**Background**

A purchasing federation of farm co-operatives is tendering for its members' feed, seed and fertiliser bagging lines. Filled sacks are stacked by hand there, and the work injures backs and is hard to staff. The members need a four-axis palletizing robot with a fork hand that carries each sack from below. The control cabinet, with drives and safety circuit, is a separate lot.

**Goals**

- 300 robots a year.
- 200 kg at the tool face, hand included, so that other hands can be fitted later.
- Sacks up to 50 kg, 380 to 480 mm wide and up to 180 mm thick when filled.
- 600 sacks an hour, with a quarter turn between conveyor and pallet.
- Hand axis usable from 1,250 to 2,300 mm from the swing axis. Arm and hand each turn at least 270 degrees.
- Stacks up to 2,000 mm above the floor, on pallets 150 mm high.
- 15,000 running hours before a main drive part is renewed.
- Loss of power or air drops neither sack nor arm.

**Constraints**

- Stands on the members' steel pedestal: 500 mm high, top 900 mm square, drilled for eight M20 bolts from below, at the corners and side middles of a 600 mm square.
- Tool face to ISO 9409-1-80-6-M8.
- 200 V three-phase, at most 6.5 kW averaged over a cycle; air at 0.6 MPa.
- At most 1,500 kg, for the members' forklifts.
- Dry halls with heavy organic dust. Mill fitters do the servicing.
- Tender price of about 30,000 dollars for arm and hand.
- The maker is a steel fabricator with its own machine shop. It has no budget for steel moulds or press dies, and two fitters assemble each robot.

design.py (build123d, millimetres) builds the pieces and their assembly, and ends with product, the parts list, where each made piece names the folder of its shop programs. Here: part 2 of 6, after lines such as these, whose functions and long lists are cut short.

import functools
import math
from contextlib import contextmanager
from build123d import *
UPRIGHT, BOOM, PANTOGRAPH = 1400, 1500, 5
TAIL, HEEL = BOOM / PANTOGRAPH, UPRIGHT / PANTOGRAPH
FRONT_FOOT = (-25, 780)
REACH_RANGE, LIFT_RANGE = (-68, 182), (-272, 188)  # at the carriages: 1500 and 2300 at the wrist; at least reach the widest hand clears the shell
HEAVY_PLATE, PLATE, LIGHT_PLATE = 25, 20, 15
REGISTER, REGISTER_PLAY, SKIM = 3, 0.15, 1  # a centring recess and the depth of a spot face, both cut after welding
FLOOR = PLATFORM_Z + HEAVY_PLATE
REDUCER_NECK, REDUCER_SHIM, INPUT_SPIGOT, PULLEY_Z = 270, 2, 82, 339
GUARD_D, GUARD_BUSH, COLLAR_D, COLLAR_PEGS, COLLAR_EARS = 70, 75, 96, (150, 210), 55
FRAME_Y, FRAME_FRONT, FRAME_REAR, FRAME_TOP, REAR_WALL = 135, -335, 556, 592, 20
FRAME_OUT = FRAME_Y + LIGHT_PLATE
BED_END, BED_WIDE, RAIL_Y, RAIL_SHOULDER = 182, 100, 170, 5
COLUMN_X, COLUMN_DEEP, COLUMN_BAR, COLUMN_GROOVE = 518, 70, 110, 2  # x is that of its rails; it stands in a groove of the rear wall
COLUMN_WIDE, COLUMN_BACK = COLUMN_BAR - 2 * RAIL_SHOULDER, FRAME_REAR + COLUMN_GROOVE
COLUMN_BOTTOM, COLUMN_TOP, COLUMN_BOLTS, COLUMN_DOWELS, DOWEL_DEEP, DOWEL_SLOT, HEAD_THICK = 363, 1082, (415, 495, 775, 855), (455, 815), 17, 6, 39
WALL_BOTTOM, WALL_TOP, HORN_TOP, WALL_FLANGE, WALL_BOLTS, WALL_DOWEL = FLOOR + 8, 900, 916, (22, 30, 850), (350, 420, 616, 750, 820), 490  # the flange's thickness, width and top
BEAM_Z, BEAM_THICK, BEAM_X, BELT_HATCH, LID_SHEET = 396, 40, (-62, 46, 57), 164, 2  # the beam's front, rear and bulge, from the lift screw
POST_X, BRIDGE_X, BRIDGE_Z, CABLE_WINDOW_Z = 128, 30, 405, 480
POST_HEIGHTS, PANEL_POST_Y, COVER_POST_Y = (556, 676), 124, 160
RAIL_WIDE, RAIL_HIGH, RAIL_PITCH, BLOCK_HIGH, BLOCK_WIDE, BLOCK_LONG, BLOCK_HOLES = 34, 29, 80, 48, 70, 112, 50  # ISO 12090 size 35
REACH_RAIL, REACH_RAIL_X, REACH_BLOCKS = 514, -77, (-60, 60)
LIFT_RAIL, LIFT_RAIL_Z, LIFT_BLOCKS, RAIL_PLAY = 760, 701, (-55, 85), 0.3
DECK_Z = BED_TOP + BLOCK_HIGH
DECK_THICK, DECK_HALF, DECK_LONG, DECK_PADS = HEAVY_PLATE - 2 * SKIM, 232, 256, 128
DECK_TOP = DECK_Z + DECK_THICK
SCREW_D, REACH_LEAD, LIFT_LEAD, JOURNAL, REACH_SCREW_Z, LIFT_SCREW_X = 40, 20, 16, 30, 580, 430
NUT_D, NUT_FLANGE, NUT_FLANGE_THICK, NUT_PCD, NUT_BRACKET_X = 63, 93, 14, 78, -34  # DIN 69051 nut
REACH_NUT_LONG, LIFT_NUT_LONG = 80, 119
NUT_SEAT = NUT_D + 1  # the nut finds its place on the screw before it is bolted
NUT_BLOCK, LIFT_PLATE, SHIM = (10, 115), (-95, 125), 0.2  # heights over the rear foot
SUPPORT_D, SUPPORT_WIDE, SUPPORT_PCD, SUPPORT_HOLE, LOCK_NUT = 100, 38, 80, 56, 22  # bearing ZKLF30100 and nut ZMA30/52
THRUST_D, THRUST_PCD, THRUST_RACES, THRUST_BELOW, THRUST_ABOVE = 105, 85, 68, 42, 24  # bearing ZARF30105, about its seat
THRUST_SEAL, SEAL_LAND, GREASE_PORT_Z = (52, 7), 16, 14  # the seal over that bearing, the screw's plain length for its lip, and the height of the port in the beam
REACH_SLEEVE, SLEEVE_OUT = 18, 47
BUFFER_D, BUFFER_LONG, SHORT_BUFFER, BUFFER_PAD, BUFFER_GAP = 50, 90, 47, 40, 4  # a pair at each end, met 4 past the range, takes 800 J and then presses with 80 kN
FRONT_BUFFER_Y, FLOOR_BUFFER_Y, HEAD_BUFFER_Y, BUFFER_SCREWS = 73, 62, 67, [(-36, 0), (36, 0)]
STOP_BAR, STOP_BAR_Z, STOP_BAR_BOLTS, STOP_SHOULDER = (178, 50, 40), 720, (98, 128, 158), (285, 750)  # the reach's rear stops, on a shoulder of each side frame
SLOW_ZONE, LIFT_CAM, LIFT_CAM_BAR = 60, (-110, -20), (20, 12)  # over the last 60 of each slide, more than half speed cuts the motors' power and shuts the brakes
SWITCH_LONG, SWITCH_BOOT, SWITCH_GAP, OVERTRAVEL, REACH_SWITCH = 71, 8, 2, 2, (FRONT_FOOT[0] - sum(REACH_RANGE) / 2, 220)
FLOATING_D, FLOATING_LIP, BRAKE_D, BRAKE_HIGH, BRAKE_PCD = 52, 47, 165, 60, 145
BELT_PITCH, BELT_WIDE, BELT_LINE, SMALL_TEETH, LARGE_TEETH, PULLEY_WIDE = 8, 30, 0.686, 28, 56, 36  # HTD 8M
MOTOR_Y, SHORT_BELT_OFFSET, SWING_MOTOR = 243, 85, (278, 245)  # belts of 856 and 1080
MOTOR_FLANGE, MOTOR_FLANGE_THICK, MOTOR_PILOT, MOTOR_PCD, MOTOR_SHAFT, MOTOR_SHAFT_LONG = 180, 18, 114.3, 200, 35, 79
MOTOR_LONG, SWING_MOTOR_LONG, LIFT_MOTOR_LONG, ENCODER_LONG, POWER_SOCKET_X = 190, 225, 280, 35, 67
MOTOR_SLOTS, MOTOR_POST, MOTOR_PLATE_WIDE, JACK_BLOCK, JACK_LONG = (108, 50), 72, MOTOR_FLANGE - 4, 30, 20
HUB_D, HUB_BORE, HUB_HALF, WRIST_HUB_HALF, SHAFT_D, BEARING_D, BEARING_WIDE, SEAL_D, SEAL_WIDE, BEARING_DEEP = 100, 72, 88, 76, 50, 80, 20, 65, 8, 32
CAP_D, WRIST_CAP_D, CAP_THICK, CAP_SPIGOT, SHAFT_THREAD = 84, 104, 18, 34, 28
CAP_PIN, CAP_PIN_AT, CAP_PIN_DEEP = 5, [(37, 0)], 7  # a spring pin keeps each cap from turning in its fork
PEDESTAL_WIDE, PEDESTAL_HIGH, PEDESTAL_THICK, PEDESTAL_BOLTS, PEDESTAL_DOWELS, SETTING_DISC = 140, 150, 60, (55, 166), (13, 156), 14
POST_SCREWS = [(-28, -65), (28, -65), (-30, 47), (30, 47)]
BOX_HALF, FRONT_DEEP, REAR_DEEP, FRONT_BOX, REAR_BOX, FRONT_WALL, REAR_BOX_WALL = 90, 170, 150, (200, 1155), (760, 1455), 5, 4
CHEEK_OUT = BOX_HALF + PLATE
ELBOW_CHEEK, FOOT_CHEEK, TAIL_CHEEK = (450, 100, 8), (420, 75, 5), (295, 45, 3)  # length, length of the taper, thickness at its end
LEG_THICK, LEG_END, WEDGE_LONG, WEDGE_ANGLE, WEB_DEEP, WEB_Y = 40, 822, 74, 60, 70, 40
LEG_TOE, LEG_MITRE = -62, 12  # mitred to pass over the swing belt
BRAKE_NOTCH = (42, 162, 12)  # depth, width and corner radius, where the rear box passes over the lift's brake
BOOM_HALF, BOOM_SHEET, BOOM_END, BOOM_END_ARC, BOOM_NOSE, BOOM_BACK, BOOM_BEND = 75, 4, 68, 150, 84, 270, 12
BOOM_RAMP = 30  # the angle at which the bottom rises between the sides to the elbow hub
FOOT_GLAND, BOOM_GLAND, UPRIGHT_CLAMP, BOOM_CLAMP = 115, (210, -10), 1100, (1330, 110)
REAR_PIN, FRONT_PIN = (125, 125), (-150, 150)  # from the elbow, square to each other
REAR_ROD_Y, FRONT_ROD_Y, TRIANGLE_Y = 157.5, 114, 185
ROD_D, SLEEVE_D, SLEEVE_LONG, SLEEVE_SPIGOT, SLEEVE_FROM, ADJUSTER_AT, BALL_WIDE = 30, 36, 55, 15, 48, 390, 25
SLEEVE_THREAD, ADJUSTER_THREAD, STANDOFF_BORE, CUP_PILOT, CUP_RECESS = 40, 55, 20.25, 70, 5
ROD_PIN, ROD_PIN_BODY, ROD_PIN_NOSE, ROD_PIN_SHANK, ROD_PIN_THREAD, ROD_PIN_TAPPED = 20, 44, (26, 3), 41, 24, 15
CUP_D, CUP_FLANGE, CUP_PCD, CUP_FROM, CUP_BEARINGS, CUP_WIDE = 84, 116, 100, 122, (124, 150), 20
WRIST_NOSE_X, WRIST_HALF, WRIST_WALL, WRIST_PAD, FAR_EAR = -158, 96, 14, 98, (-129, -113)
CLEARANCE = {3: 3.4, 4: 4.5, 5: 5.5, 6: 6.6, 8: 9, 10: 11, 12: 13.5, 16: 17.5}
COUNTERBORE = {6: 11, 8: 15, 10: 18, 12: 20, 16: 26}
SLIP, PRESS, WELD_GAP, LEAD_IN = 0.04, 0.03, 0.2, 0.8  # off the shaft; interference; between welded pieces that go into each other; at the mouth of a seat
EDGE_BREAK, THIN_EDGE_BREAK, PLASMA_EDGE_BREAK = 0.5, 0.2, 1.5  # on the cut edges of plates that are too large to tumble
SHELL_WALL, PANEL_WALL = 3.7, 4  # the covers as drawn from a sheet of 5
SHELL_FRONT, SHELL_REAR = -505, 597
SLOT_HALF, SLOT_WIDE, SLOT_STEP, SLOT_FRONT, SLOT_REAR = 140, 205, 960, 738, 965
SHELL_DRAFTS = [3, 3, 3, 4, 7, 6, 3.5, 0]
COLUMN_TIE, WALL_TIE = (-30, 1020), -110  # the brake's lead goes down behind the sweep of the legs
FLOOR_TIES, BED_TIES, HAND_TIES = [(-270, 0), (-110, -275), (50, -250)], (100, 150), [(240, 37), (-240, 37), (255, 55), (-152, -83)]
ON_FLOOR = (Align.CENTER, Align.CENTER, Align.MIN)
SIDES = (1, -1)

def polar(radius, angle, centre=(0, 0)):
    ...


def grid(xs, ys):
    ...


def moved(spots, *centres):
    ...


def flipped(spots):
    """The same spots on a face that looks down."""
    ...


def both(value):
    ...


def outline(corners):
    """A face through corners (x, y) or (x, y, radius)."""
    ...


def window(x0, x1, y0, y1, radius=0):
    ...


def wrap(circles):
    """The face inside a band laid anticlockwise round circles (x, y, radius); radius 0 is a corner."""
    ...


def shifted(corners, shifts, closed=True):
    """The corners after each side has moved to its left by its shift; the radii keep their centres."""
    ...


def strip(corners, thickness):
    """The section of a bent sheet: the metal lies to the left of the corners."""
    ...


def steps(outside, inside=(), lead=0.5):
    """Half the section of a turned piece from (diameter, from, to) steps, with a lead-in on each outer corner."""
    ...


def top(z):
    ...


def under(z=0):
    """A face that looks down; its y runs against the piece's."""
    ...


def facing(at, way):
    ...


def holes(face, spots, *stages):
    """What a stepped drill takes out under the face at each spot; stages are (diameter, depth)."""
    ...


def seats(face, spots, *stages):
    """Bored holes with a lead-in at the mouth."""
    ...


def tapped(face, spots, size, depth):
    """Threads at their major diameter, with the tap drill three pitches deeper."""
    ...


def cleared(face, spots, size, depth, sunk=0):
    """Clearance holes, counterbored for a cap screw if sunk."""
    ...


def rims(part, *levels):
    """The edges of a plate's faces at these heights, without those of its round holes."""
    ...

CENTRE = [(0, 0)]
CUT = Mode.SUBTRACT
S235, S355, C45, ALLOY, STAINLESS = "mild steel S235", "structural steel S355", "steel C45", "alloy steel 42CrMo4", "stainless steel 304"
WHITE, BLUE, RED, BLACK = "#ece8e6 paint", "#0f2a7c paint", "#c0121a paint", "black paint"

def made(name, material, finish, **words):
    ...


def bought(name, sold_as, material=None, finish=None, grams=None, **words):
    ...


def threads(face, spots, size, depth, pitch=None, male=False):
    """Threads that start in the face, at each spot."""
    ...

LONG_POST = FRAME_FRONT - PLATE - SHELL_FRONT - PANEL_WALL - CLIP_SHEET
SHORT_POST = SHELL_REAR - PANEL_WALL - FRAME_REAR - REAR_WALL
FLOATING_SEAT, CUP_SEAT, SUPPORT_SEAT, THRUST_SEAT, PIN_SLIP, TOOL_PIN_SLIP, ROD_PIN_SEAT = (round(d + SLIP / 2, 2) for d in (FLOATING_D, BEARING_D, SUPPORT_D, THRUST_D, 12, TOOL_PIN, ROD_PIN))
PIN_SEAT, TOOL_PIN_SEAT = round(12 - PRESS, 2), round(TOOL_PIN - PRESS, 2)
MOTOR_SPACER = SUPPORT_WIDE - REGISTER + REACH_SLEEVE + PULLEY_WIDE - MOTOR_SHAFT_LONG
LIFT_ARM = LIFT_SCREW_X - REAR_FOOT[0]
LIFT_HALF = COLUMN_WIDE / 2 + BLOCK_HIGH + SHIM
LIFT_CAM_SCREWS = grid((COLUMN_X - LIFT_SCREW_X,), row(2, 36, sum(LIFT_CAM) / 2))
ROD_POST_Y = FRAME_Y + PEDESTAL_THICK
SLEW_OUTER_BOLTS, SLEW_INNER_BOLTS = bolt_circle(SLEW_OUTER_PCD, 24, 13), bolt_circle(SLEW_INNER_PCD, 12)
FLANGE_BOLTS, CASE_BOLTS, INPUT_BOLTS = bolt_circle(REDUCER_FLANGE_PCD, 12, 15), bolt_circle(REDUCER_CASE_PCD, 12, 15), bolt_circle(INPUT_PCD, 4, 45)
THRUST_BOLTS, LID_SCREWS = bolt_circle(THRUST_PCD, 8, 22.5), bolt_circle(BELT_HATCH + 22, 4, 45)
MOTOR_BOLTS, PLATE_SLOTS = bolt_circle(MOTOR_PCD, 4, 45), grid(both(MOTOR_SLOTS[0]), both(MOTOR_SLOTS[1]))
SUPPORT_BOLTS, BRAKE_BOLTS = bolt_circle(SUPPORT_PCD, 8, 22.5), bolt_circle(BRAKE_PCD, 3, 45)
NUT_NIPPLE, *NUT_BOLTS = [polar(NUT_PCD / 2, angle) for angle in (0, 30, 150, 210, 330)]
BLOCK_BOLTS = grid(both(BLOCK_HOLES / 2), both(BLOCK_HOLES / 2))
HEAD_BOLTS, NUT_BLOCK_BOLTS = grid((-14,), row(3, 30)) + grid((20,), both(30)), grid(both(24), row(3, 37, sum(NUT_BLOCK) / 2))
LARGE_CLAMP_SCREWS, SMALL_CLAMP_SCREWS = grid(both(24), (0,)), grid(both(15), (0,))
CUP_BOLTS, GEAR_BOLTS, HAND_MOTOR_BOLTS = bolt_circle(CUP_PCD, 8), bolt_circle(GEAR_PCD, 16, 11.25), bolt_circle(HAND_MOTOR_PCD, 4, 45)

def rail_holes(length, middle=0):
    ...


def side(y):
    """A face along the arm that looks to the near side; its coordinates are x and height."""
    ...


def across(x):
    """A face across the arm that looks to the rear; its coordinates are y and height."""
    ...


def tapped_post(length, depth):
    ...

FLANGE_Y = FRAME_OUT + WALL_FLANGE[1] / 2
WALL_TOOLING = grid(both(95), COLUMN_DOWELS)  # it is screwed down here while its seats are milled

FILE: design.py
@made("Rear wall", S355, BLUE)
def make_rear_wall():  # screwed and dowelled to the frame; the column's groove and the seats on both flanges are one plane
    face, edge = top(REAR_WALL), FLANGE_Y + 16
    half = [(edge, WALL_BOTTOM, 5), (edge, WALL_FLANGE[2] - 10, 10), (FRAME_OUT, WALL_TOP, 10)]
    with BuildPart() as wall:
        extrude(outline([(way * y, z, radius) for way in SIDES for y, z, radius in half[::way]]), REAR_WALL)
        for span in (both((COLUMN_BAR + WELD_GAP) / 2), *((way * (FRAME_Y - 2), way * (edge + 1)) for way in SIDES)):
            extrude(window(*span, FLOOR, HORN_TOP), COLUMN_GROOVE, mode=CUT)
        add(cleared(face, grid(both(25), COLUMN_BOLTS) + grid(both(FLANGE_Y), WALL_BOLTS), 12, REAR_WALL, sunk=7), mode=CUT)
        add(holes(face, grid((0,), COLUMN_DOWELS) + grid(both(FLANGE_Y), (WALL_DOWEL,)), (PIN_SEAT, REAR_WALL)), mode=CUT)
        add(cleared(face, WALL_TOOLING, 6, REAR_WALL), mode=CUT)
        add(tapped(facing((WALL_TIE, WALL_TOP, REAR_WALL / 2), (0, 1, 0)), CENTRE, 5, 10), mode=CUT)
    return wall.part


@made("Screw post", S235, BLUE)
def make_screw_post():  # carries the floating bearing alone, and no thrust
    with BuildPart() as post:
        extrude(outline([(-86, FLOOR), (10, FLOOR), (10, 400, 20), (50, 520, 20), (50, REACH_SCREW_Z + 40, 15), (-50, REACH_SCREW_Z + 40, 15)]), PLATE)
        add(seats(top(PLATE), [(0, REACH_SCREW_Z)], (FLOATING_SEAT, PLATE)), mode=CUT)
    return post.part


@made("Stop bar", S355, BLUE)
def make_stop_bar():  # its buffer meets a pedestal, and three M16 lead the blow into the plane of the side frame
    long, high, thick = STOP_BAR
    with BuildPart() as bar:
        extrude(window(0, long, *both(high / 2)), thick)
        add(cleared(top(thick), grid(STOP_BAR_BOLTS, (0,)), 16, thick, sunk=14.5) + tapped(facing((0, 0, thick / 2), (-1, 0, 0)), CENTRE, 10, 17), mode=CUT)
    return bar.part


def rail_bed(way):
    with BuildPart() as bed:
        extrude(window(FRAME_FRONT, BED_END, way * FRAME_Y, way * (FRAME_Y + BED_WIDE)), HEAVY_PLATE)
        extrude(window(FRAME_FRONT, BED_END, way * FRAME_Y, way * (RAIL_Y - RAIL_WIDE / 2)), HEAVY_PLATE + RAIL_SHOULDER)
        add(holes(top(HEAVY_PLATE), [(x, y) for x, y in SLEW_INNER_BOLTS if way * y > FRAME_Y], (25, HEAVY_PLATE)), mode=CUT)  # the slewing ring's screws and their driver pass here
        add(holes(top(HEAVY_PLATE), grid(rail_holes(REACH_RAIL, REACH_RAIL_X), (way * RAIL_Y,)), (8, HEAVY_PLATE)), mode=CUT)
        add(tapped(Plane((0, way * (FRAME_Y + BED_WIDE), HEAVY_PLATE / 2), (1, 0, 0), (0, way, 0)), grid(BED_TIES, (0,)), 5, 10), mode=CUT)
        add(holes(top(HEAVY_PLATE), [(REACH_SWITCH[0], way * REACH_SWITCH[1])], (12, HEAVY_PLATE)), mode=CUT)
    return bed.part


@made("Near rail bed", S235, BLUE, threads=threads(top(HEAVY_PLATE), flipped([REACH_SWITCH]), 12, HEAVY_PLATE, 1))
def make_near_rail_bed():
    return rail_bed(-1)


@made("Far rail bed", S235, BLUE, threads=threads(top(HEAVY_PLATE), [REACH_SWITCH], 12, HEAVY_PLATE, 1))
def make_far_rail_bed():
    return rail_bed(1)


@made("Long post", S235, BLUE)
def make_long_post():
    return tapped_post(LONG_POST, 17)


@made("Short post", S235, BLUE)
def make_short_post():
    with BuildPart() as post:
        Cylinder(8, SHORT_POST, align=ON_FLOOR)
        add(holes(top(SHORT_POST), CENTRE, (6, SHORT_POST)), mode=CUT)
    return post.part


def cover_end(height, end=1):
    """The inside of a cover's rear (1) or front (-1) wall at a screw, in the shell's coordinates."""
    x, draft = (SHELL_REAR, math.radians(SHELL_DRAFTS[0])) if end > 0 else (SHELL_FRONT, math.radians(SHELL_DRAFTS[6]))
    inset = SHELL_WALL / math.cos(draft) + (COVER_POST_Y - SLOT_HALF) * math.tan(draft)
    return Plane((x - end * inset, height, COVER_POST_Y), (0, 1, 0), (end * math.cos(draft), 0, math.sin(draft)))


def post_foot(height):
    return Plane((FRAME_REAR + REAR_WALL, height, COVER_POST_Y), (0, 0, 1), (1, 0, 0))


POST_FACE = Plane(post_foot(0).location.inverse() * cover_end(0).location)


@made("Rear cover post", S235, BLUE)
def make_rear_cover_post():
    with BuildPart() as post:
        Cylinder(8, POST_FACE.origin.Z + 2, align=ON_FLOOR)
        split(bisect_by=POST_FACE, keep=Keep.BOTTOM)
        add(holes(POST_FACE, CENTRE, (6, SHORT_POST + 2)), mode=CUT)
    return post.part


@made("Cable bridge", S235, "zinc steel")
def make_cable_bridge():
    with BuildPart() as bridge:
        Box(2 * FRAME_Y, 20, 20)
        add(holes(top(10), LARGE_CLAMP_SCREWS, (6, 20)) + cleared(side(-10), grid(both(COLLAR_EARS), (0,)), 8, 20), mode=CUT)
        for way in SIDES:
            add(tapped(facing((way * FRAME_Y, 0, 0), (way, 0, 0)), CENTRE, 8, 18), mode=CUT)
    return bridge.part


@made("Column", S355, BLUE)
def make_column():  # each rail is bolted down against its groove's rear shoulder, and the gap in front is cast with epoxy, so both shoulders take its sideways load; the top is milled square to them
    back = COLUMN_BACK - COLUMN_X
    with BuildPart() as column:
        with BuildSketch(top(COLUMN_TOP)):
            add(window(back - COLUMN_DEEP, back, *both(COLUMN_BAR / 2)))
            with Locations(*grid((-RAIL_PLAY / 2,), both(COLUMN_BAR / 2))):
                Rectangle(RAIL_WIDE + RAIL_PLAY, 2 * RAIL_SHOULDER, mode=CUT)
        extrude(amount=COLUMN_BOTTOM - COLUMN_TOP)
        for face in (side(-COLUMN_WIDE / 2), Plane((0, COLUMN_WIDE / 2, 0), (-1, 0, 0), (0, 1, 0))):
            add(tapped(face, grid((0,), rail_holes(LIFT_RAIL, LIFT_RAIL_Z)), 8, 16), mode=CUT)
        add(tapped(across(back), grid(both(25), COLUMN_BOLTS), 12, 24) + tapped(top(COLUMN_TOP), HEAD_BOLTS, 16, 32), mode=CUT)
        add(tapped(across(back), [COLUMN_TIE], 5, 10) + holes(across(back), [(0, COLUMN_DOWELS[0])], (PIN_SLIP, DOWEL_DEEP)), mode=CUT)
        with BuildSketch(across(back)):  # the lower dowel sets the column's height; the upper one, in a slot, only sets it plumb
            with Locations((0, COLUMN_DOWELS[1])):
                SlotCenterToCenter(DOWEL_SLOT, PIN_SLIP, rotation=90)
        extrude(amount=-DOWEL_DEEP, mode=CUT)
    return column.part


@made("Column head", S355, BLUE)
def make_column_head():  # the buffers' 80 kN bend it by 210 MPa, and ask 67 kN of each front screw; one bore centres bearing and brake
    face = top(HEAD_THICK)
    with BuildPart() as head:
        extrude(window(-85, COLUMN_BACK - LIFT_SCREW_X, -85, 85, 15), HEAD_THICK)
        add(seats(face, CENTRE, (FLOATING_SEAT, HEAD_THICK - 1.7), (FLOATING_LIP, HEAD_THICK)) + tapped(face, BRAKE_BOLTS, 8, 18), mode=CUT)
        add(tapped(under(), moved(BUFFER_SCREWS, *grid((0,), both(HEAD_BUFFER_Y))), 8, 16), mode=CUT)
        add(cleared(face, moved(HEAD_BOLTS, (COLUMN_X - LIFT_SCREW_X, 0)), 16, HEAD_THICK, sunk=16.5), mode=CUT)
    return head.part


@made("Motor plate", S235, "zinc steel")
def make_motor_plate():
    face = top(LIGHT_PLATE)
    with BuildPart() as plate:
        with BuildSketch():
            RectangleRounded(2 * MOTOR_SLOTS[0] + 32, MOTOR_PLATE_WIDE, 38)
            with Locations(*PLATE_SLOTS):
                SlotCenterToCenter(8, CLEARANCE[10], rotation=90, mode=CUT)  # a jack screw pushes the plate along them to tension the belt
        extrude(amount=LIGHT_PLATE)
        add(seats(face, CENTRE, (MOTOR_PILOT, LIGHT_PLATE)) + holes(face, MOTOR_BOLTS, (12, LIGHT_PLATE)), mode=CUT)
    return plate.part


def spacer(diameter, bore, length, lead=0.5):
    with BuildPart() as sleeve:
        revolve(steps([(diameter, 0, length)], [(bore, 0, length)], lead))
    return sleeve.part


@made("Motor spacer", S235, "zinc steel")
def make_motor_spacer():
    return spacer(22, CLEARANCE[10], MOTOR_SPACER)


@made("Motor post", S235, "zinc steel")
def make_motor_post():
    return spacer(22, CLEARANCE[10], MOTOR_POST)


# ---------------------------------------------------------------- carriages
@made("Deck", S355, BLUE)
def make_deck():  # both sides of its wings are faced after welding
    face, end, wing = top(DECK_THICK), DECK_LONG / 2, FRAME_Y - 1  # the far wing covers the limit switch over the whole range
    half = [(-100, -wing, 3), (-end, -wing, 5), (-end, -DECK_HALF, 5), (end, -DECK_HALF, 5), (end, -FRAME_Y, 3), (70, -FRAME_Y, 3)]
    fast, notch = (REACH_RANGE[1] - REACH_RANGE[0]) / 2 - SLOW_ZONE, 12 - REACH_SWITCH[1]  # the near wing's tongue covers its switch between the slow zones
    tongue = [(-end, notch, 5), (-fast, notch, 3), (-fast, -DECK_HALF, 3), (fast, -DECK_HALF, 3), (fast, notch, 3), (end, notch, 5)]
    with BuildPart() as deck:
        extrude(top(-SKIM) * outline(half[:2] + tongue + half[4:] + [(x, -y, radius) for x, y, radius in half[::-1]]), HEAVY_PLATE)
        for way, z in grid(SIDES, (-SKIM, DECK_THICK)):
            extrude(top(z) * window(*both(DECK_LONG), way * DECK_PADS, way * DECK_LONG), SKIM, mode=CUT)
        add(cleared(face, moved(BLOCK_BOLTS, *grid(REACH_BLOCKS, both(RAIL_Y))), 8, DECK_THICK, sunk=8.5), mode=CUT)
        add(holes(face, grid(*map(both, PEDESTAL_BOLTS)), (12, DECK_THICK)) + holes(face, grid(*map(both, PEDESTAL_DOWELS)), (PIN_SEAT, DECK_THICK)), mode=CUT)
    return deck.part


@made("Nut bracket", S355, BLUE)
def make_nut_bracket():
    high = DECK_Z - SKIM - REACH_SCREW_Z
    with BuildPart() as bracket:
        extrude(outline([(-86, -52, 20), (86, -52, 20), (120, high), (-120, high)]), HEAVY_PLATE)
        add(holes(under(), CENTRE, (NUT_FLANGE + 3, SKIM)) + seats(under(SKIM), CENTRE, (NUT_SEAT, HEAVY_PLATE - SKIM)), mode=CUT)
        add(holes(top(HEAVY_PLATE), NUT_BOLTS, (8, HEAVY_PLATE)), mode=CUT)
    return bracket.part


PEDESTAL_TOP = DECK_TOP + PEDESTAL_HIGH - FRONT_FOOT[1]


@made("Pedestal", S355, BLUE)
def make_pedestal():
    crown = Plane((0, PEDESTAL_TOP, PEDESTAL_BOLTS[1] - FRAME_Y), (1, 0, 0), (0, 1, 0))
    sole = side(PEDESTAL_TOP - PEDESTAL_HIGH)
    with BuildPart() as pedestal:
        extrude(window(*both(PEDESTAL_WIDE / 2), PEDESTAL_TOP - PEDESTAL_HIGH, PEDESTAL_TOP), PEDESTAL_THICK)
        add(seats(under(), CENTRE, (CUP_SEAT, BEARING_DEEP + SETTING_DISC + 1), (16, PEDESTAL_THICK)), mode=CUT)
        add(holes(sole, grid(both(PEDESTAL_DOWELS[0]), (PEDESTAL_DOWELS[1] - FRAME_Y,)), (PIN_SLIP, 16)), mode=CUT)
        add(cleared(crown, grid(both(PEDESTAL_BOLTS[0]), (0,)), 12, PEDESTAL_HIGH, sunk=30) + tapped(top(PEDESTAL_THICK), POST_SCREWS, 12, 18), mode=CUT)
    return pedestal.part


@made("Setting disc", C45, "blackened steel")
def make_setting_disc():  # a locked screw presses it on the cup: the two centre the arm between the pedestals and preload its bearings; 7.6 kN of thrust bend it by 70 MPa and 0.01
    with BuildPart() as disc:
        revolve(steps([(BEARING_D - 0.2, 0, SETTING_DISC)], [(BEARING_D - 10, 0, 1), (0, 1, SETTING_DISC)], lead=0.3))
    return disc.part


@made("Rod post", S355, BLUE)
def make_rod_post():
    with BuildPart() as post:
        extrude(wrap([(*POST_SCREWS[0], 20), (*POST_SCREWS[1], 20), (*REAR_PIN, 28), (*POST_SCREWS[2], 20)]), PLATE)
        add(cleared(top(PLATE), POST_SCREWS, 12, PLATE) + holes(top(PLATE), [REAR_PIN], (ROD_PIN_SEAT, PLATE)) + holes(top(PLATE), CENTRE, (36, PLATE)), mode=CUT)
    return post.part


@made("Nut block", S355, BLUE)
def make_nut_block():
    low, high = NUT_BLOCK
    with BuildPart() as block:
        extrude(top(low) * window(-40, 40, *both(LIFT_HALF)), high - low)
        add(seats(top(high), CENTRE, (NUT_SEAT, high - low)) + tapped(top(high), [(y, x) for x, y in NUT_BOLTS], 8, 19), mode=CUT)
        for face in (side(-LIFT_HALF), Plane((0, LIFT_HALF, 0), (-1, 0, 0), (0, 1, 0))):
            add(tapped(face, NUT_BLOCK_BOLTS, 16, 29), mode=CUT)
    return block.part


@made("Lift web", S355, BLUE)
def make_lift_web():  # as deep as the nut block at its root, where a full-penetration weld sees a range of 35 MPa
    root, (low, high) = LIFT_ARM - 40, NUT_BLOCK
    with BuildPart() as plate:
        with BuildSketch():
            add(outline([(0, 0), polar(HUB_D / 2 + 4, -55), (root - 30, low, 60), (root, low), (root, high), (root - 30, high, 60), polar(HUB_D / 2 + 4, 80)]))  # blunt toes for the weld
            Circle(HUB_D / 2, mode=CUT)
        extrude(amount=HEAVY_PLATE)
    return plate.part


@made("Lift plate", S355, BLUE)
def make_lift_plate():
    face, rail, (low, high) = top(LIGHT_PLATE), COLUMN_X - LIFT_SCREW_X, LIFT_PLATE
    with BuildPart() as plate:
        extrude(outline([(-44, NUT_BLOCK[0] - 4, 8), (rail - 38, NUT_BLOCK[0] - 4, 5), (rail - 38, low, 8), (rail + 36, low, 5), (rail + 36, high, 5), (-44, high - 4, 16)]), LIGHT_PLATE)
        add(cleared(face, NUT_BLOCK_BOLTS, 16, LIGHT_PLATE) + cleared(face, moved(BLOCK_BOLTS, *grid((rail,), LIFT_BLOCKS)), 8, LIGHT_PLATE), mode=CUT)
        add(holes(face, LIFT_CAM_SCREWS, (6, LIGHT_PLATE)), mode=CUT)
    return plate.part

@made("Lift cam", S235, "zinc steel")
def make_lift_cam():  # opens a slow zone's switch up to the buffers' full stroke, and the limit switch 2 past the range
    wide, thick = LIFT_CAM_BAR
    with BuildPart() as cam:
        extrude(Pos(COLUMN_X - LIFT_SCREW_X, 0) * window(*both(wide / 2), *LIFT_CAM), thick)
        add(cleared(top(thick), LIFT_CAM_SCREWS, 6, thick, sunk=6), mode=CUT)
    return cam.part


@bought("Friction shim", "diamond-coated friction shim 76 x 68 x 0.2", "steel", "grey steel", 8)
def make_friction_shim():  # four M8 then hold 64 kN sideways, against 13 kN on a lift block
    with BuildPart() as shim:
        Box(76, 68, SHIM, align=ON_FLOOR)
        add(cleared(top(SHIM), BLOCK_BOLTS, 8, SHIM), mode=CUT)
    return shim.part


# ---------------------------------------------------------------- bought drive parts
GUIDE = "profile rail and carriage 35, standard, with double wipers and long-term lubricators, 49.5 kN"
RAIL_SECTION = [(RAIL_WIDE / 2, 0), (RAIL_WIDE / 2, 9), (12.5, 13), (12.5, 18), (RAIL_WIDE / 2, 22), (RAIL_WIDE / 2, RAIL_HIGH)]
RAIL_SECTION += [(-y, z) for y, z in RAIL_SECTION[::-1]]


def rail(length):
    with BuildPart() as bar:
        extrude(across(-length / 2) * outline(RAIL_SECTION), length)
        add(holes(top(RAIL_HIGH), grid(rail_holes(length), (0,)), (14, 12), (9, RAIL_HIGH)), mode=CUT)
    return bar.part


@bought("Reach rail", GUIDE, "bearing steel", "ground steel", 3240)
def make_reach_rail():
    return rail(REACH_RAIL)


@bought("Lift rail", GUIDE, "bearing steel", "ground steel", 4790)
def make_lift_rail():
    return rail(LIFT_RAIL)


@bought("Guide block", GUIDE, "bearing steel", "ground steel", 1200, threads=threads(top(BLOCK_HIGH), BLOCK_BOLTS, 8, 12))
def make_guide_block():
    with BuildPart() as block:
        extrude(across(-40) * window(*both(BLOCK_WIDE / 2), 7.5, BLOCK_HIGH), 80)
        extrude(across(-BLOCK_LONG / 2) * window(*both(BLOCK_WIDE / 2 - 1), 8, BLOCK_HIGH - 2, 2), BLOCK_LONG)
        extrude(across(-BLOCK_LONG / 2) * outline(shifted(RAIL_SECTION, [-0.05] * len(RAIL_SECTION))), BLOCK_LONG, mode=CUT)
        add(holes(top(BLOCK_HIGH), BLOCK_BOLTS, (8, 12)), mode=CUT)
    return block.part


REACH_BALL_SCREW, LIFT_BALL_SCREW = "ball screw and wiped nut 40 x 20, ends machined, 62 kN", "ball screw and wiped nut 40 x 16, six circuits, ends machined, 95 kN"
REACH_SHOULDER, LIFT_SHOULDER = FRAME_FRONT - PLATE + REGISTER, BEAM_Z + REGISTER + THRUST_ABOVE
REACH_THREAD, LIFT_THREAD = POST_X - 8 - REACH_SHOULDER, COLUMN_TOP - 8 - LIFT_SHOULDER
REACH_STACK, LIFT_STACK = SUPPORT_WIDE + REACH_SLEEVE + PULLEY_WIDE, THRUST_ABOVE + THRUST_BELOW + PULLEY_WIDE  # what the lock nut clamps to the shoulder
KEY_LONG, KEYS = 32, {JOURNAL: (8, 7, 4), MOTOR_SHAFT: (10, 8, 5), 25: (8, 7, 4)}  # DIN 6885: width, height, depth in the shaft


def key_shape(shaft, middle=0):
    wide, high, deep = KEYS[shaft]
    with BuildPart() as key:
        with BuildSketch(across(shaft / 2 - deep)):
            with Locations((0, middle)):
                SlotOverall(KEY_LONG, wide, rotation=90)
        extrude(amount=high)
    return key.part


@bought("Screw key", "parallel key DIN 6885 A 8x7x32", "steel", "bright steel", 13)
def make_screw_key():
    return key_shape(JOURNAL)


@bought("Motor key", "parallel key DIN 6885 A 10x8x32", "steel", "bright steel", 19)
def make_motor_key():
    return key_shape(MOTOR_SHAFT)


def screw_threads(length, lead, stack, plain=0):
    return threads(top(length), CENTRE, SCREW_D, length - plain, lead, True) + threads(top(1 - stack), CENTRE, JOURNAL, LOCK_NUT + 3, 1.5, True)


def ball_screw(length, stack, tail, keys):
    end = length + 10
    with BuildPart() as screw:
        revolve(steps([(JOURNAL, -stack - LOCK_NUT - 2, 0), (SCREW_D, 0, length), (32, length, end), (25 + PRESS / 2, end, end + tail)]))
        add([key_shape(*key) for key in keys], mode=CUT)
    return screw.part


@bought("Reach screw", REACH_BALL_SCREW, "bearing steel", "bright steel", 5200, threads=screw_threads(REACH_THREAD, REACH_LEAD, REACH_STACK))
def make_reach_screw():
    return ball_screw(REACH_THREAD, REACH_STACK, 18, [(JOURNAL, PULLEY_WIDE / 2 - REACH_STACK)])


BRAKE_HUB = (2, 38)  # over the brake's foot
BRAKE_KEY_Z, LIFT_END = COLUMN_TOP + HEAD_THICK + sum(BRAKE_HUB) / 2, COLUMN_TOP + HEAD_THICK + BRAKE_HUB[1] - 1 - LIFT_SHOULDER


@bought("Lift screw", LIFT_BALL_SCREW, "bearing steel", "bright steel", 7150, threads=screw_threads(LIFT_THREAD, LIFT_LEAD, LIFT_STACK, SEAL_LAND) + threads(top(LIFT_END), CENTRE, 10, 22))
def make_lift_screw():
    with BuildPart() as screw:
        add(ball_screw(LIFT_THREAD, LIFT_STACK, LIFT_END - LIFT_THREAD - 10, [(JOURNAL, PULLEY_WIDE / 2 - LIFT_STACK), (25, BRAKE_KEY_Z - LIFT_SHOULDER)]))
        add(holes(top(LIFT_END), CENTRE, (10, 22)), mode=CUT)
    return screw.part


def ball_nut(length):
    with BuildPart() as nut:
        revolve(steps([(NUT_D - SLIP, NUT_FLANGE_THICK - length, 0), (NUT_FLANGE, 0, NUT_FLANGE_THICK)], [(SCREW_D, NUT_FLANGE_THICK - length, NUT_FLANGE_THICK)]))
        Box(100, 70, 200, mode=Mode.INTERSECT)
        add(cleared(top(NUT_FLANGE_THICK), NUT_BOLTS, 8, NUT_FLANGE_THICK) + holes(top(NUT_FLANGE_THICK), [NUT_NIPPLE], (6, 8)), mode=CUT)
    return nut.part


def nut_threads(length, lead):
    return threads(top(NUT_FLANGE_THICK), CENTRE, SCREW_D, length, lead) + threads(top(NUT_FLANGE_THICK), [NUT_NIPPLE], 6, 8)


@bought("Reach nut", REACH_BALL_SCREW, "bearing steel", "grey steel", 1500, threads=nut_threads(REACH_NUT_LONG, REACH_LEAD))
def make_reach_nut():
    return ball_nut(REACH_NUT_LONG)


@bought("Lift nut", LIFT_BALL_SCREW, "bearing steel", "grey steel", 2050, threads=nut_threads(LIFT_NUT_LONG, LIFT_LEAD))
def make_lift_nut():  # 470 million turns at the cycle's mean 12 kN, or 21,000 hours
    return ball_nut(LIFT_NUT_LONG)


SUPPORT = "sealed two-way axial angular contact ball bearing ZKLF30100, 30 x 100 x 38, 59 kN dynamic, 108 kN static"


@bought("Support outer ring", SUPPORT, "bearing steel", "ground steel", 1350)
def make_support_outer_ring():
    with BuildPart() as ring:
        add(spacer(SUPPORT_D, 51.1, SUPPORT_WIDE))
        add(cleared(top(SUPPORT_WIDE), SUPPORT_BOLTS, 8, SUPPORT_WIDE), mode=CUT)
    return ring.part


@bought("Support inner rings", SUPPORT, "bearing steel", "ground steel", 300)
def make_support_inner_rings():
    return spacer(51, JOURNAL, SUPPORT_WIDE)


THRUST = "needle and two-way axial roller bearing ZARF30105 with its seal carrier, 30 x 105 x 66, 107 kN dynamic, 265 kN static"


@bought("Thrust outer ring", THRUST, "bearing steel", "ground steel", 1300)
def make_thrust_outer_ring():
    with BuildPart() as ring:
        revolve(steps([(THRUST_D, 0, SUPPORT_WIDE)], [(46.1, 0, 18), (THRUST_RACES + 0.1, 18, SUPPORT_WIDE)]))
        add(holes(top(SUPPORT_WIDE), THRUST_BOLTS, (14, 9), (CLEARANCE[8], SUPPORT_WIDE)), mode=CUT)
    return ring.part


@bought("Thrust inner rings", THRUST, "bearing steel", "ground steel", 950)
def make_thrust_inner_rings():
    with BuildPart() as rings:
        revolve(steps([(THRUST_RACES, -THRUST_ABOVE, -0.05), (46, -0.05, 18.05), (THRUST_RACES, 18.05, THRUST_BELOW)], [(JOURNAL, -THRUST_ABOVE, THRUST_BELOW)]))
    return rings.part


@made("Reach sleeve", C45, "blackened steel")
def make_reach_sleeve():
    return spacer(SLEEVE_OUT, JOURNAL + 0.1, REACH_SLEEVE)


@bought("Lock nut", "precision lock nut ZMA30/52, M30x1.5, with locking pegs", "steel", "blackened steel", 220, threads=threads(top(LOCK_NUT), CENTRE, JOURNAL, LOCK_NUT, 1.5))
def make_lock_nut():
    with BuildPart() as nut:
        add(spacer(52, JOURNAL, LOCK_NUT))
        with PolarLocations(26, 4):
            Box(5, 5, 2 * LOCK_NUT, mode=CUT)
    return nut.part


SCREW_BRAKE = "permanent-magnet holding brake, shut without current, 140 N m, 24 V 40 W, with centring spigot 52"


@bought("Brake body", SCREW_BRAKE, "steel", "zinc steel", 6000)
def make_brake_body():
    with BuildPart() as body:
        revolve(steps([(FLOATING_D - SLIP / 2, -REGISTER, 0), (BRAKE_D, 0, 6), (BRAKE_D - 4, 6, 12), (BRAKE_D, 12, BRAKE_HIGH)], [(47, -REGISTER, 5.9), (130, 5.9, 12.1), (47, 12.1, BRAKE_HIGH)]))
        add(cleared(top(BRAKE_HIGH), BRAKE_BOLTS, 8, BRAKE_HIGH, sunk=9), mode=CUT)
    return body.part


def keyway(shaft):
    wide, high, deep = KEYS[shaft]
    return window(0, shaft / 2 + high - deep + 0.3, *both(wide / 2))


@bought("Brake disc", SCREW_BRAKE, "steel", "grey steel", 800)
def make_brake_disc():
    with BuildPart() as disc:
        revolve(steps([(45, BRAKE_HUB[0], 6), (128, 6, 12), (45, 12, BRAKE_HUB[1])], [(25, *BRAKE_HUB)]))
        extrude(keyway(25), BRAKE_HIGH, mode=CUT)
    return disc.part


@made("Brake spacer", C45, "blackened steel")
def make_brake_spacer():  # the end screw clamps the disc's hub on it; its length is ground at assembly for the brake's air gap
    return spacer(33, 25.2, HEAD_THICK + BRAKE_HUB[0] - 17)


@bought("Brake washer", "shaft end washer 10.5 x 36 x 5", "steel", "blackened steel", 36)
def make_brake_washer():
    return spacer(36, 10.5, 5)


def tip_radius(teeth):
    return teeth * BELT_PITCH / (2 * math.pi) - BELT_LINE


def pulley(teeth, bore, *rims):
    """rims: the ends, -1 or 1, that have one."""
    tip, half = tip_radius(teeth), PULLEY_WIDE / 2
    with BuildPart() as wheel:
        revolve(steps([(2 * tip, -half, half)], [(bore, -half, half)]))
        with PolarLocations(tip - 0.7, teeth):
            Cylinder(2.7, PULLEY_WIDE, mode=CUT)
        for end in rims:
            span = sorted((end * half, end * (half - 2)))
            revolve(steps([(2 * tip + 8, *span)], [(2 * tip - 12, *span)], lead=0))
        if bore in KEYS:
            extrude(keyway(bore), half, both=True, mode=CUT)
            add(holes(across(tip), CENTRE, (6, tip - bore / 2)), mode=CUT)
        else:
            add(cleared(top(half), INPUT_BOLTS, 8, PULLEY_WIDE), mode=CUT)
    return wheel.part


@bought("Motor pulley", "timing pulley HTD 8M, 28 teeth, 30 mm belt, two rims, bore 35, keyway", "steel", "blackened steel", 750, threads=threads(across(32), CENTRE, 6, 11.2))
def make_motor_pulley():
    return pulley(SMALL_TEETH, MOTOR_SHAFT, *SIDES)


@bought("Screw pulley", "timing pulley HTD 8M, 56 teeth, 30 mm belt, without rims, bore 30, keyway", "steel", "blackened steel", 3900, threads=threads(across(67), CENTRE, 6, 48.7))
def make_screw_pulley():
    return pulley(LARGE_TEETH, JOURNAL)


@bought("Swing pulley", "timing pulley HTD 8M, 56 teeth, 30 mm belt, lower rim only, centring bore 82 H7, flange holes", "aluminium", "aluminium", 1000)
def make_swing_pulley():
    return pulley(LARGE_TEETH, INPUT_SPIGOT, -1)


def belt(centres):
    with BuildPart() as loop:
        for grown, mode in ((2.2, Mode.ADD), (0, CUT)):
            extrude(wrap([(0, 0, tip_radius(LARGE_TEETH) + grown), (centres, 0, tip_radius(SMALL_TEETH) + grown)]), BELT_WIDE / 2, both=True, mode=mode)
    return loop.part


@bought("Screw belt", "timing belt round-tooth 8 mm, aramid cord, 2800 N, 30 wide, endless, 856 long, 107 teeth", "rubber", "black rubber", 125, flexible=True)
def make_screw_belt():
    return belt(math.hypot(MOTOR_Y, SHORT_BELT_OFFSET))


@bought("Swing belt", "timing belt round-tooth 8 mm, aramid cord, 2800 N, 30 wide, endless, 1080 long, 135 teeth", "rubber", "black rubber", 155, flexible=True)
def make_swing_belt():
    return belt(math.hypot(*SWING_MOTOR))


SERVO = "AC servo motor 200 V 3.5 kW, 16.7 N m at 2000 rpm, 3000 rpm at most, flange 180, with 24 V brake and absolute encoder"
SWING_SERVO = "AC servo motor 200 V 5 kW, 23.9 N m at 2000 rpm, 3000 rpm at most, flange 180, with 24 V brake and absolute encoder"
LIFT_SERVO = "AC servo motor 200 V 7 kW, 33.4 N m at 2000 rpm, 3000 rpm at most, flange 180, with 24 V brake and absolute encoder"
SOCKET_HIGH = 15


def servo_stator(length, power_plug):
    end = length + ENCODER_LONG
    with BuildPart() as stator:
        for wide, corner, high in ((MOTOR_FLANGE, 12, MOTOR_FLANGE_THICK), (MOTOR_FLANGE - 4, 52, length)):
            with BuildSketch() as square:
                Rectangle(wide, wide)
                chamfer(square.vertices(), corner)
            extrude(amount=high)
        revolve(steps([(MOTOR_PILOT - SLIP, -3, 1), (84, 1, end)], lead=1))
        for x, foot, plug in ((POWER_SOCKET_X, length, power_plug), (0, end, 21)):
            add(holes(top(foot + SOCKET_HIGH), [(x, 0)], (plug, SOCKET_HIGH)))
        revolve(steps([(MOTOR_SHAFT + 0.1, -3, 30), (92, 30, length - 50), (MOTOR_SHAFT + 0.1, length - 50, length)], lead=0), mode=CUT)
    return stator.part


def servo_rotor(length):
    with BuildPart() as rotor:
        revolve(steps([(MOTOR_SHAFT, -MOTOR_SHAFT_LONG, 30.1), (90, 30.1, length - 50.1), (MOTOR_SHAFT, length - 50.1, length - 1)]))
        add(key_shape(MOTOR_SHAFT, PULLEY_WIDE / 2 - MOTOR_SHAFT_LONG), mode=CUT)
    return rotor.part


def flanged_servo(length, power_plug):
    with BuildPart() as motor:
        add(servo_stator(length, power_plug))
        add(cleared(top(MOTOR_FLANGE_THICK), MOTOR_BOLTS, 12, MOTOR_FLANGE_THICK), mode=CUT)
    return motor.part


@bought("Servo stator", SERVO, "steel", BLACK, 17000)
def make_servo_stator():
    return flanged_servo(MOTOR_LONG, 28)


@bought("Servo rotor", SERVO, "steel", "bright steel", 5000)
def make_servo_rotor():
    return servo_rotor(MOTOR_LONG)


@bought("Swing servo stator", SWING_SERVO, "steel", BLACK, 20000)
def make_swing_servo_stator():
    return flanged_servo(SWING_MOTOR_LONG, 40)


@bought("Swing servo rotor", SWING_SERVO, "steel", "bright steel", 6400)
def make_swing_servo_rotor():
    return servo_rotor(SWING_MOTOR_LONG)


@bought("Lift servo stator", LIFT_SERVO, "steel", BLACK, 24500)
def make_lift_servo_stator():
    return flanged_servo(LIFT_MOTOR_LONG, 40)


@bought("Lift servo rotor", LIFT_SERVO, "steel", "bright steel", 8500)
def make_lift_servo_rotor():
    return servo_rotor(LIFT_MOTOR_LONG)


BUFFER_RATING = "95 Shore A, 400 J and 40 kN in 20 mm"


@bought("Buffer", f"polyurethane stop buffer 50 x 40, {BUFFER_RATING}, on a steel stem, 90 long, stud M10", "steel and polyurethane", "#c8a03c plastic", 450, threads=threads(top(0), CENTRE, 10, 14, male=True))
def make_buffer():
    with BuildPart() as body:
        revolve(steps([(10, -14, 0), (30, 0, BUFFER_LONG - SHORT_BUFFER), (BUFFER_D, BUFFER_LONG - SHORT_BUFFER, BUFFER_LONG)]))
    return body.part


@bought("Short buffer", f"polyurethane block buffer 50 x 40 x 40, {BUFFER_RATING}, on a steel plate", "steel and polyurethane", "#c8a03c plastic", 290)
def make_short_buffer():  # narrow, to lie between the nut's flange and the sweep of the legs
    plate = SHORT_BUFFER - BUFFER_PAD
    with BuildPart() as body:
        extrude(window(-45, 45, *both(BUFFER_PAD / 2), 5), plate)
        extrude(window(*both(BUFFER_D / 2), *both(BUFFER_PAD / 2), 5), SHORT_BUFFER)
        add(cleared(top(plate), BUFFER_SCREWS, 8, plate), mode=CUT)
    return body.part


# ---------------------------------------------------------------- pivots
def hub(half):
    """Welded in with a plain bore; both seats are bored out of its wall afterwards, 4 a side."""
    with BuildPart() as tube:
        revolve(steps([(HUB_D, -half, half)], [(HUB_BORE, -half, half)], lead=0.8))
        for face in (top(half), under(-half)):
            add(seats(face, CENTRE, (BEARING_D - PRESS, BEARING_DEEP)), mode=CUT)
    return tube.part


@made("Pivot hub", S355, WHITE)
def make_pivot_hub():
    return hub(HUB_HALF)


@made("Wrist hub", S355, WHITE)
def make_wrist_hub():
    return hub(WRIST_HUB_HALF)


def pivot_spacer(half):
    """The caps' screws clamp both inner rings solidly on it; its length is ground at assembly for the bearings' preload."""
    return spacer(SHAFT_D + 10, SHAFT_D + 1, 2 * (half - BEARING_DEEP))


@made("Pivot spacer", S355, "blackened steel")
def make_pivot_spacer():
    return pivot_spacer(HUB_HALF)


@made("Wrist spacer", S355, "blackened steel")
def make_wrist_spacer():
    return pivot_spacer(WRIST_HUB_HALF)


def pivot_shaft(half):
    with BuildPart() as shaft:
        revolve(steps([(SHAFT_D - SLIP / 2, -half, half)], lead=1))
        add(tapped(top(half), CENTRE, 12, SHAFT_THREAD) + tapped(under(-half), CENTRE, 12, SHAFT_THREAD), mode=CUT)
    return shaft.part


@made("Pivot shaft", ALLOY, "ground steel")
def make_pivot_shaft():
    return pivot_shaft(CHEEK_OUT - 3)


@made("Wrist shaft", ALLOY, "ground steel")
def make_wrist_shaft():
    return pivot_shaft(WRIST_PAD - 3)


def spigot_piece(outside, screw_seat, lead=0.8):
    """Its spigot passes through a cheek, holds the shaft's end and presses on the bearing's inner ring; z = 0 is the cheek's face."""
    end = outside[-1][2]
    inside = [(SHAFT_D, -CAP_SPIGOT, -2), (CLEARANCE[12], -2, screw_seat)] + ([(COUNTERBORE[12], screw_seat, end)] if screw_seat < end else [])
    with BuildPart() as piece:
        revolve(steps([(SEAL_D - SLIP, -CAP_SPIGOT, outside[0][1]), *outside], inside, lead))
        add(holes(under(outside[0][1]), CAP_PIN_AT, (CAP_PIN + 0.3, 6)), mode=CUT)
    return piece.part


def pivot_cap(diameter, seat, thick, edge):
    with BuildPart() as cap:
        add(spigot_piece([(diameter, seat, thick)], 6))
        revolve(Plane.XZ * outline([(diameter / 2 - edge, thick), (diameter / 2, thick - edge), (diameter / 2, thick)]), mode=CUT)
    return cap.part


@made("Pivot cap", C45, BLUE)
def make_pivot_cap():
    return pivot_cap(CAP_D, -SKIM, CAP_THICK, 6)


@made("Wrist cap", C45, BLUE)
def make_wrist_cap():
    return pivot_cap(WRIST_CAP_D, 0, 10, 2)


TRUNNION_SHOULDER = FRAME_Y + BEARING_DEEP - BEARING_WIDE - CHEEK_OUT
STUB_END = CUP_BEARINGS[1] + CUP_WIDE - 1 - CHEEK_OUT


@made("Trunnion", ALLOY, "blackened steel")
def make_trunnion():
    return spigot_piece([(CAP_D, HEAVY_PLATE - PLATE - SKIM, 15), (SEAL_D - SLIP, 15, TRUNNION_SHOULDER), (SHAFT_D - SLIP / 2, TRUNNION_SHOULDER, TRUNNION_SHOULDER + BEARING_WIDE)], 36)


@made("Elbow stub", C45, BLUE)
def make_elbow_stub():
    shoulder = CUP_BEARINGS[0] - CHEEK_OUT
    return spigot_piece([(CAP_D, -SKIM, 10), (43, 10, shoulder), (35 - SLIP / 2, shoulder, STUB_END)], STUB_END)


@made("Stub washer", C45, "blackened steel")
def make_stub_washer():
    return spacer(43, CLEARANCE[12], 5)


TAPER_BEARING = "taper roller bearing 32010, 50 x 80 x 20"


@bought("Taper outer ring", TAPER_BEARING, "bearing steel 100Cr6", "ground steel", 130)
def make_taper_outer_ring():
    with BuildPart() as ring:
        revolve(Plane.XZ * outline([(33.55, 0), (BEARING_D / 2, 0, 1), (BEARING_D / 2, 15.5), (37.45, 15.5)]))
    return ring.part


@bought("Taper inner ring", TAPER_BEARING, "bearing steel 100Cr6", "ground steel", 240)
def make_taper_inner_ring():
    with BuildPart() as ring:
        revolve(Plane.XZ * outline([(SHAFT_D / 2, 0), (33.5, 0), (37.5, 16), (33, BEARING_WIDE), (SHAFT_D / 2, BEARING_WIDE, 1)]))
    return ring.part


def lip_seal(shaft, bore, wide):
    lip, rim = shaft / 2, bore / 2
    with BuildPart() as seal:
        revolve(Plane.XZ * outline([(rim, 0), (rim, wide), (lip + 1, wide), (lip - SLIP / 2, 3), (lip - SLIP / 2, 2), (lip + 2.5, 1), (lip + 2.5, wide - 2), (rim - 2, wide - 2), (rim - 2, 0)]))
    return seal.part


@bought("Shaft seal", "radial shaft seal DIN 3760 A 65 x 80 x 8", "rubber NBR", "black rubber", 22)
def make_shaft_seal():
    return lip_seal(SEAL_D, BEARING_D, SEAL_WIDE)


@bought("Thrust seal", "radial shaft seal DIN 3760 A 40 x 52 x 7", "rubber NBR", "black rubber", 10)
def make_thrust_seal():  # keeps what the lift's nut wipes off its screw out of the thrust bearing
    return lip_seal(SCREW_D, *THRUST_SEAL)


FLOATING_BEARING = "sealed deep groove ball bearing 6205-2RS, 25 x 52 x 15"


@bought("Floating outer ring", FLOATING_BEARING, "bearing steel 100Cr6", "ground steel", 90)
def make_floating_outer_ring():
    return spacer(FLOATING_D, 33.7, 15)


@bought("Floating inner ring", FLOATING_BEARING, "bearing steel 100Cr6", "ground steel", 40)
def make_floating_inner_ring():
    return spacer(33.6, 25, 15)


CUP_BEARING = "double-row angular contact ball bearing 3007-2RS, 35 x 62 x 20"


@bought("Cup outer ring", CUP_BEARING, "bearing steel 100Cr6", "ground steel", 165)
def make_cup_outer_ring():
    return spacer(62, 44.1, CUP_WIDE)


@bought("Cup inner ring", CUP_BEARING, "bearing steel 100Cr6", "ground steel", 85)
def make_cup_inner_ring():
    return spacer(44, 35, CUP_WIDE)


@made("Cup spacer", C45, "blackened steel")
def make_cup_spacer():
    return spacer(43, 35.2, CUP_BEARINGS[1] - CUP_BEARINGS[0] - CUP_WIDE)


# ---------------------------------------------------------------- uprights, link and boom: x along the link, z along the pivots
def box_tube(ends, deep, wide, wall):
    with BuildPart() as tube:
        with BuildSketch(across(ends[0])):
            RectangleRounded(deep, wide, 2 * wall)
            RectangleRounded(deep - 2 * wall, wide - 2 * wall, wall, mode=CUT)
        extrude(amount=ends[1] - ends[0])
    return tube.part


@made("Front box", S355, WHITE)
def make_front_box():
    with BuildPart() as tube:
        add(box_tube(FRONT_BOX, FRONT_DEEP, 2 * BOX_HALF, FRONT_WALL))
        add(cleared(side(-FRONT_DEEP / 2), [(UPRIGHT_CLAMP, x) for x, _ in SMALL_CLAMP_SCREWS], 5, FRONT_WALL), mode=CUT)
    return tube.part


@made("Rear box", S355, WHITE)
def make_rear_box():
    deep, wide, radius = BRAKE_NOTCH
    with BuildPart() as tube:
        add(box_tube(REAR_BOX, REAR_DEEP, 2 * BOX_HALF, REAR_BOX_WALL))
        extrude(side(-REAR_DEEP / 2) * Pos(REAR_BOX[0], 0) * window(*both(deep), *both(wide / 2), radius), -REAR_BOX_WALL, mode=CUT)
    return tube.part


def cheek_taper(sizes, thick):
    length, taper, tip = sizes
    return facing((length, 0, tip), (thick - tip, 0, taper))


def cheek(sizes, radius, wide, thick):
    """A fork plate from its pivot to the tapered end that is welded on the box. The welded fork is spot-faced to the width over its caps' flanges."""
    with BuildPart() as plate:
        extrude(wrap([(0, 0, radius), (sizes[0], -wide / 2, 0), (sizes[0], wide / 2, 0)]), thick)
        split(bisect_by=cheek_taper(sizes, thick), keep=Keep.BOTTOM)
        chamfer([*rims(plate, 0), *plate.edges().filter_by(Plane.YZ, reverse=True).filter_by_position(Axis.Z, 1, thick + 1)], EDGE_BREAK)
        add(holes(top(thick), CENTRE, (CAP_D + 2, SKIM)) + seats(top(thick - SKIM), CENTRE, (SEAL_D, thick - SKIM)), mode=CUT)
        add(holes(top(thick - SKIM), CAP_PIN_AT, (CAP_PIN, CAP_PIN_DEEP)), mode=CUT)
    return plate.part


@made("Elbow cheek", S355, WHITE)
def make_elbow_cheek():
    return cheek(ELBOW_CHEEK, FRONT_DEEP / 2, FRONT_DEEP, PLATE)


@made("Foot cheek", S355, WHITE)
def make_foot_cheek():
    with BuildPart() as plate:
        add(cheek(FOOT_CHEEK, FRONT_DEEP / 2, FRONT_DEEP, HEAVY_PLATE))
        add(holes(top(HEAVY_PLATE), [(FOOT_GLAND, 0)], (25, HEAVY_PLATE)), mode=CUT)
    return plate.part


@made("Tail cheek", S355, WHITE)
def make_tail_cheek():
    return cheek(TAIL_CHEEK, FRONT_DEEP / 2, REAR_DEEP, PLATE)


@made("Leg", S355, WHITE)
def make_leg():
    with BuildPart() as leg:
        add(box_tube((-HUB_D, LEG_END), REAR_DEEP, LEG_THICK, REAR_BOX_WALL))
        split(bisect_by=facing((LEG_TOE, 0, 0), (*polar(1, -LEG_MITRE), 0)))
        add(holes(top(LEG_THICK / 2), grid((0, HEEL), (0,)), (HUB_D + WELD_GAP, LEG_THICK)), mode=CUT)
    return leg.part


@made("Leg wedge", S355, WHITE)
def make_leg_wedge():
    with BuildPart() as wedge:
        extrude(top(-LEG_THICK / 2) * window(0, WEDGE_LONG, *both(REAR_DEEP / 2)), LEG_THICK)
        split(bisect_by=facing((WEDGE_LONG, 0, -LEG_THICK / 2), (1, 0, math.tan(math.radians(WEDGE_ANGLE)))), keep=Keep.BOTTOM)
    return wedge.part


def leg_boss(stock=0):  # stock stays on each inner face until the fork is welded
    floor = PLATE - SKIM + stock
    with BuildPart() as boss:
        revolve(steps([(HUB_D, 0, LEG_THICK)]))
        add(seats(top(LEG_THICK), CENTRE, (CAP_D + 2 - 2 * stock, LEG_THICK - floor)) + seats(top(floor), CENTRE, (SEAL_D - 2 * stock, floor)), mode=CUT)
    return boss.part


@made("Leg boss", S355, WHITE)
def make_leg_boss():
    with BuildPart() as boss:
        add(leg_boss())
        add(holes(top(PLATE - SKIM), CAP_PIN_AT, (CAP_PIN, CAP_PIN_DEEP)), mode=CUT)
    return boss.part


@made("Link web", S355, WHITE)
def make_link_web():
    with BuildPart() as plate:
        with BuildSketch():
            Rectangle(TAIL, WEB_DEEP, align=(Align.MIN, Align.CENTER))
            with Locations((0, 0), (TAIL, 0)):
                Circle(HUB_D / 2, mode=CUT)
        extrude(amount=PLATE)
    return plate.part


NOSE_TANGENT, TAIL_TANGENT = polar(BOOM_END, 120), polar(BOOM_END, 60, (BOOM + TAIL, 0))
BOOM_HUBS = grid((0, BOOM, BOOM + TAIL), (0,))
BOOM_RIDGE = [TAIL_TANGENT, (*polar(BOOM_BACK, 150, TAIL_TANGENT), BOOM_BEND), (*polar(BOOM_NOSE, 30, NOSE_TANGENT), BOOM_BEND), NOSE_TANGENT]
BOOM_FLOOR = [(0, -BOOM_END), (BOOM - BOOM_END / math.tan(math.radians(BOOM_RAMP)), -BOOM_END, BOOM_BEND), polar(-(HUB_D + WELD_GAP) / 2, BOOM_RAMP, (BOOM, 0))]


def boom_side(outer_face):
    with BuildPart() as plate:
        with BuildSketch():
            add(outline([(0, -BOOM_END), (BOOM + TAIL, -BOOM_END), *BOOM_RIDGE]))
            with Locations((0, 0), (BOOM + TAIL, 0)):
                Circle(BOOM_END)
        extrude(amount=BOOM_SHEET)
        chamfer(rims(plate, outer_face), EDGE_BREAK)
        add(holes(top(BOOM_SHEET), BOOM_HUBS, (HUB_D + WELD_GAP, BOOM_SHEET)), mode=CUT)
    return plate.part


@made("Boom near side", S355, WHITE)
def make_boom_near_side():
    return boom_side(BOOM_SHEET)


@made("Boom far side", S355, WHITE)
def make_boom_far_side():
    face = top(BOOM_SHEET)
    with BuildPart() as plate:
        add(boom_side(0))
        add(holes(face, [BOOM_GLAND], (25, BOOM_SHEET)) + cleared(face, moved([(y, x) for x, y in SMALL_CLAMP_SCREWS], BOOM_CLAMP), 5, BOOM_SHEET), mode=CUT)
    return plate.part


@made("Boom top", S355, WHITE)
def make_boom_top():
    with BuildPart() as plate:
        extrude(strip(BOOM_RIDGE, BOOM_SHEET), BOOM_HALF - BOOM_SHEET, both=True)
    return plate.part


@made("Boom bottom", S355, WHITE)
def make_boom_bottom():  # welded to the elbow hub, so the box stays closed against the swing's side loads; the cables come in behind the hub
    with BuildPart() as plate:
        extrude(strip(BOOM_FLOOR, BOOM_SHEET), BOOM_HALF - BOOM_SHEET, both=True)
    return plate.part


@made("Boom end", S355, WHITE)
def make_boom_end():
    with BuildPart() as shell:
        revolve(Plane.XZ * window(BOOM_END - BOOM_SHEET, BOOM_END, *both(BOOM_HALF - BOOM_SHEET)), revolution_arc=BOOM_END_ARC)
    return shell.part


# ---------------------------------------------------------------- levelling linkage
@made("Bearing cup", C45, BLUE)
def make_bearing_cup():  # its pilot centres the triangular plate and takes the rods' pull off the screws
    (first, second), end = CUP_BEARINGS, TRIANGLE_Y + CUP_RECESS - 1
    with BuildPart() as cup:
        revolve(steps([(CUP_D, CUP_FROM, TRIANGLE_Y - 10), (CUP_FLANGE, TRIANGLE_Y - 10, TRIANGLE_Y), (CUP_PILOT - SLIP, TRIANGLE_Y, end)],
                      [(62 - PRESS / 2, CUP_FROM, first + CUP_WIDE), (55, first + CUP_WIDE, second), (62 - PRESS / 2, second, end)]))
        add(holes(top(TRIANGLE_Y), CUP_BOLTS, (6, 10)), mode=CUT)
    return cup.part


@made("Triangular plate", S355, BLUE)
def make_triangular_plate():
    face = top(PLATE)
    with BuildPart() as plate:
        extrude(wrap([(0, 0, 66), (*REAR_PIN, 34), (*FRONT_PIN, 28)]), PLATE)
        extrude(outline([(-42, 58, 8), (0, 68, 40), (42, 60, 12), (42, 104, 16), (-92, 122, 9)]), PLATE, mode=CUT)
        chamfer(rims(plate, 0, PLATE), EDGE_BREAK)
        add(cleared(face, CUP_BOLTS, 6, PLATE, sunk=4) + holes(face, [REAR_PIN], (20, PLATE)) + holes(face, [FRONT_PIN], (ROD_PIN_SEAT, PLATE)), mode=CUT)
        add(seats(under(), CENTRE, (CUP_PILOT, CUP_RECESS)), mode=CUT)  # for the cup's pilot and the stub's screw
    return plate.part

@made("Short standoff", ALLOY, BLUE)
def make_short_standoff():  # hardened, so that its nose bears the bolt's full preload
    (nose, step), length = ROD_PIN_NOSE, TRIANGLE_Y - REAR_ROD_Y - BALL_WIDE / 2
    with BuildPart() as sleeve:
        revolve(steps([(nose, 0, step), (ROD_PIN_BODY, step, length)], [(STANDOFF_BORE, 0, length)]))
    return sleeve.part


LONG_PIN, POST_PIN = TRIANGLE_Y - FRONT_ROD_Y - BALL_WIDE / 2, ROD_POST_Y - REAR_ROD_Y - BALL_WIDE / 2  # from the ball to the plate


def rod_pin(length):
    """One piece from the ball's journal to the shank in the plate's reamed hole. Its nut draws the wide shoulder down with 120 kN, which don't pass through the ball."""
    (nose, step), end = ROD_PIN_NOSE, 0.5 - BALL_WIDE
    with BuildPart() as pin:
        revolve(steps([(ROD_PIN - SLIP / 2, end, 0), (nose, 0, step), (ROD_PIN_BODY, step, length), (ROD_PIN, length, length + ROD_PIN_SHANK)]))
        add(tapped(under(end), CENTRE, 8, ROD_PIN_TAPPED), mode=CUT)
    return pin.part


@made("Long rod pin", ALLOY, BLUE, threads=threads(top(LONG_PIN + ROD_PIN_SHANK), CENTRE, ROD_PIN, ROD_PIN_THREAD, male=True))
def make_long_rod_pin():  # the rod's 8 kN bend its body by 70 MPa, and 86 kN keep its shoulder shut
    return rod_pin(LONG_PIN)


@made("Post pin", ALLOY, BLUE, threads=threads(top(POST_PIN + ROD_PIN_SHANK), CENTRE, ROD_PIN, ROD_PIN_THREAD, male=True))
def make_post_pin():
    return rod_pin(POST_PIN)


@bought("Pin washer", "shaft end washer 8.4 x 25 x 3", "steel", "zinc steel", 10)
def make_pin_washer():
    return spacer(25, 8.4, 3)


REAR_TUBE = (ADJUSTER_AT + SLEEVE_LONG, UPRIGHT - SLEEVE_FROM - SLEEVE_LONG)
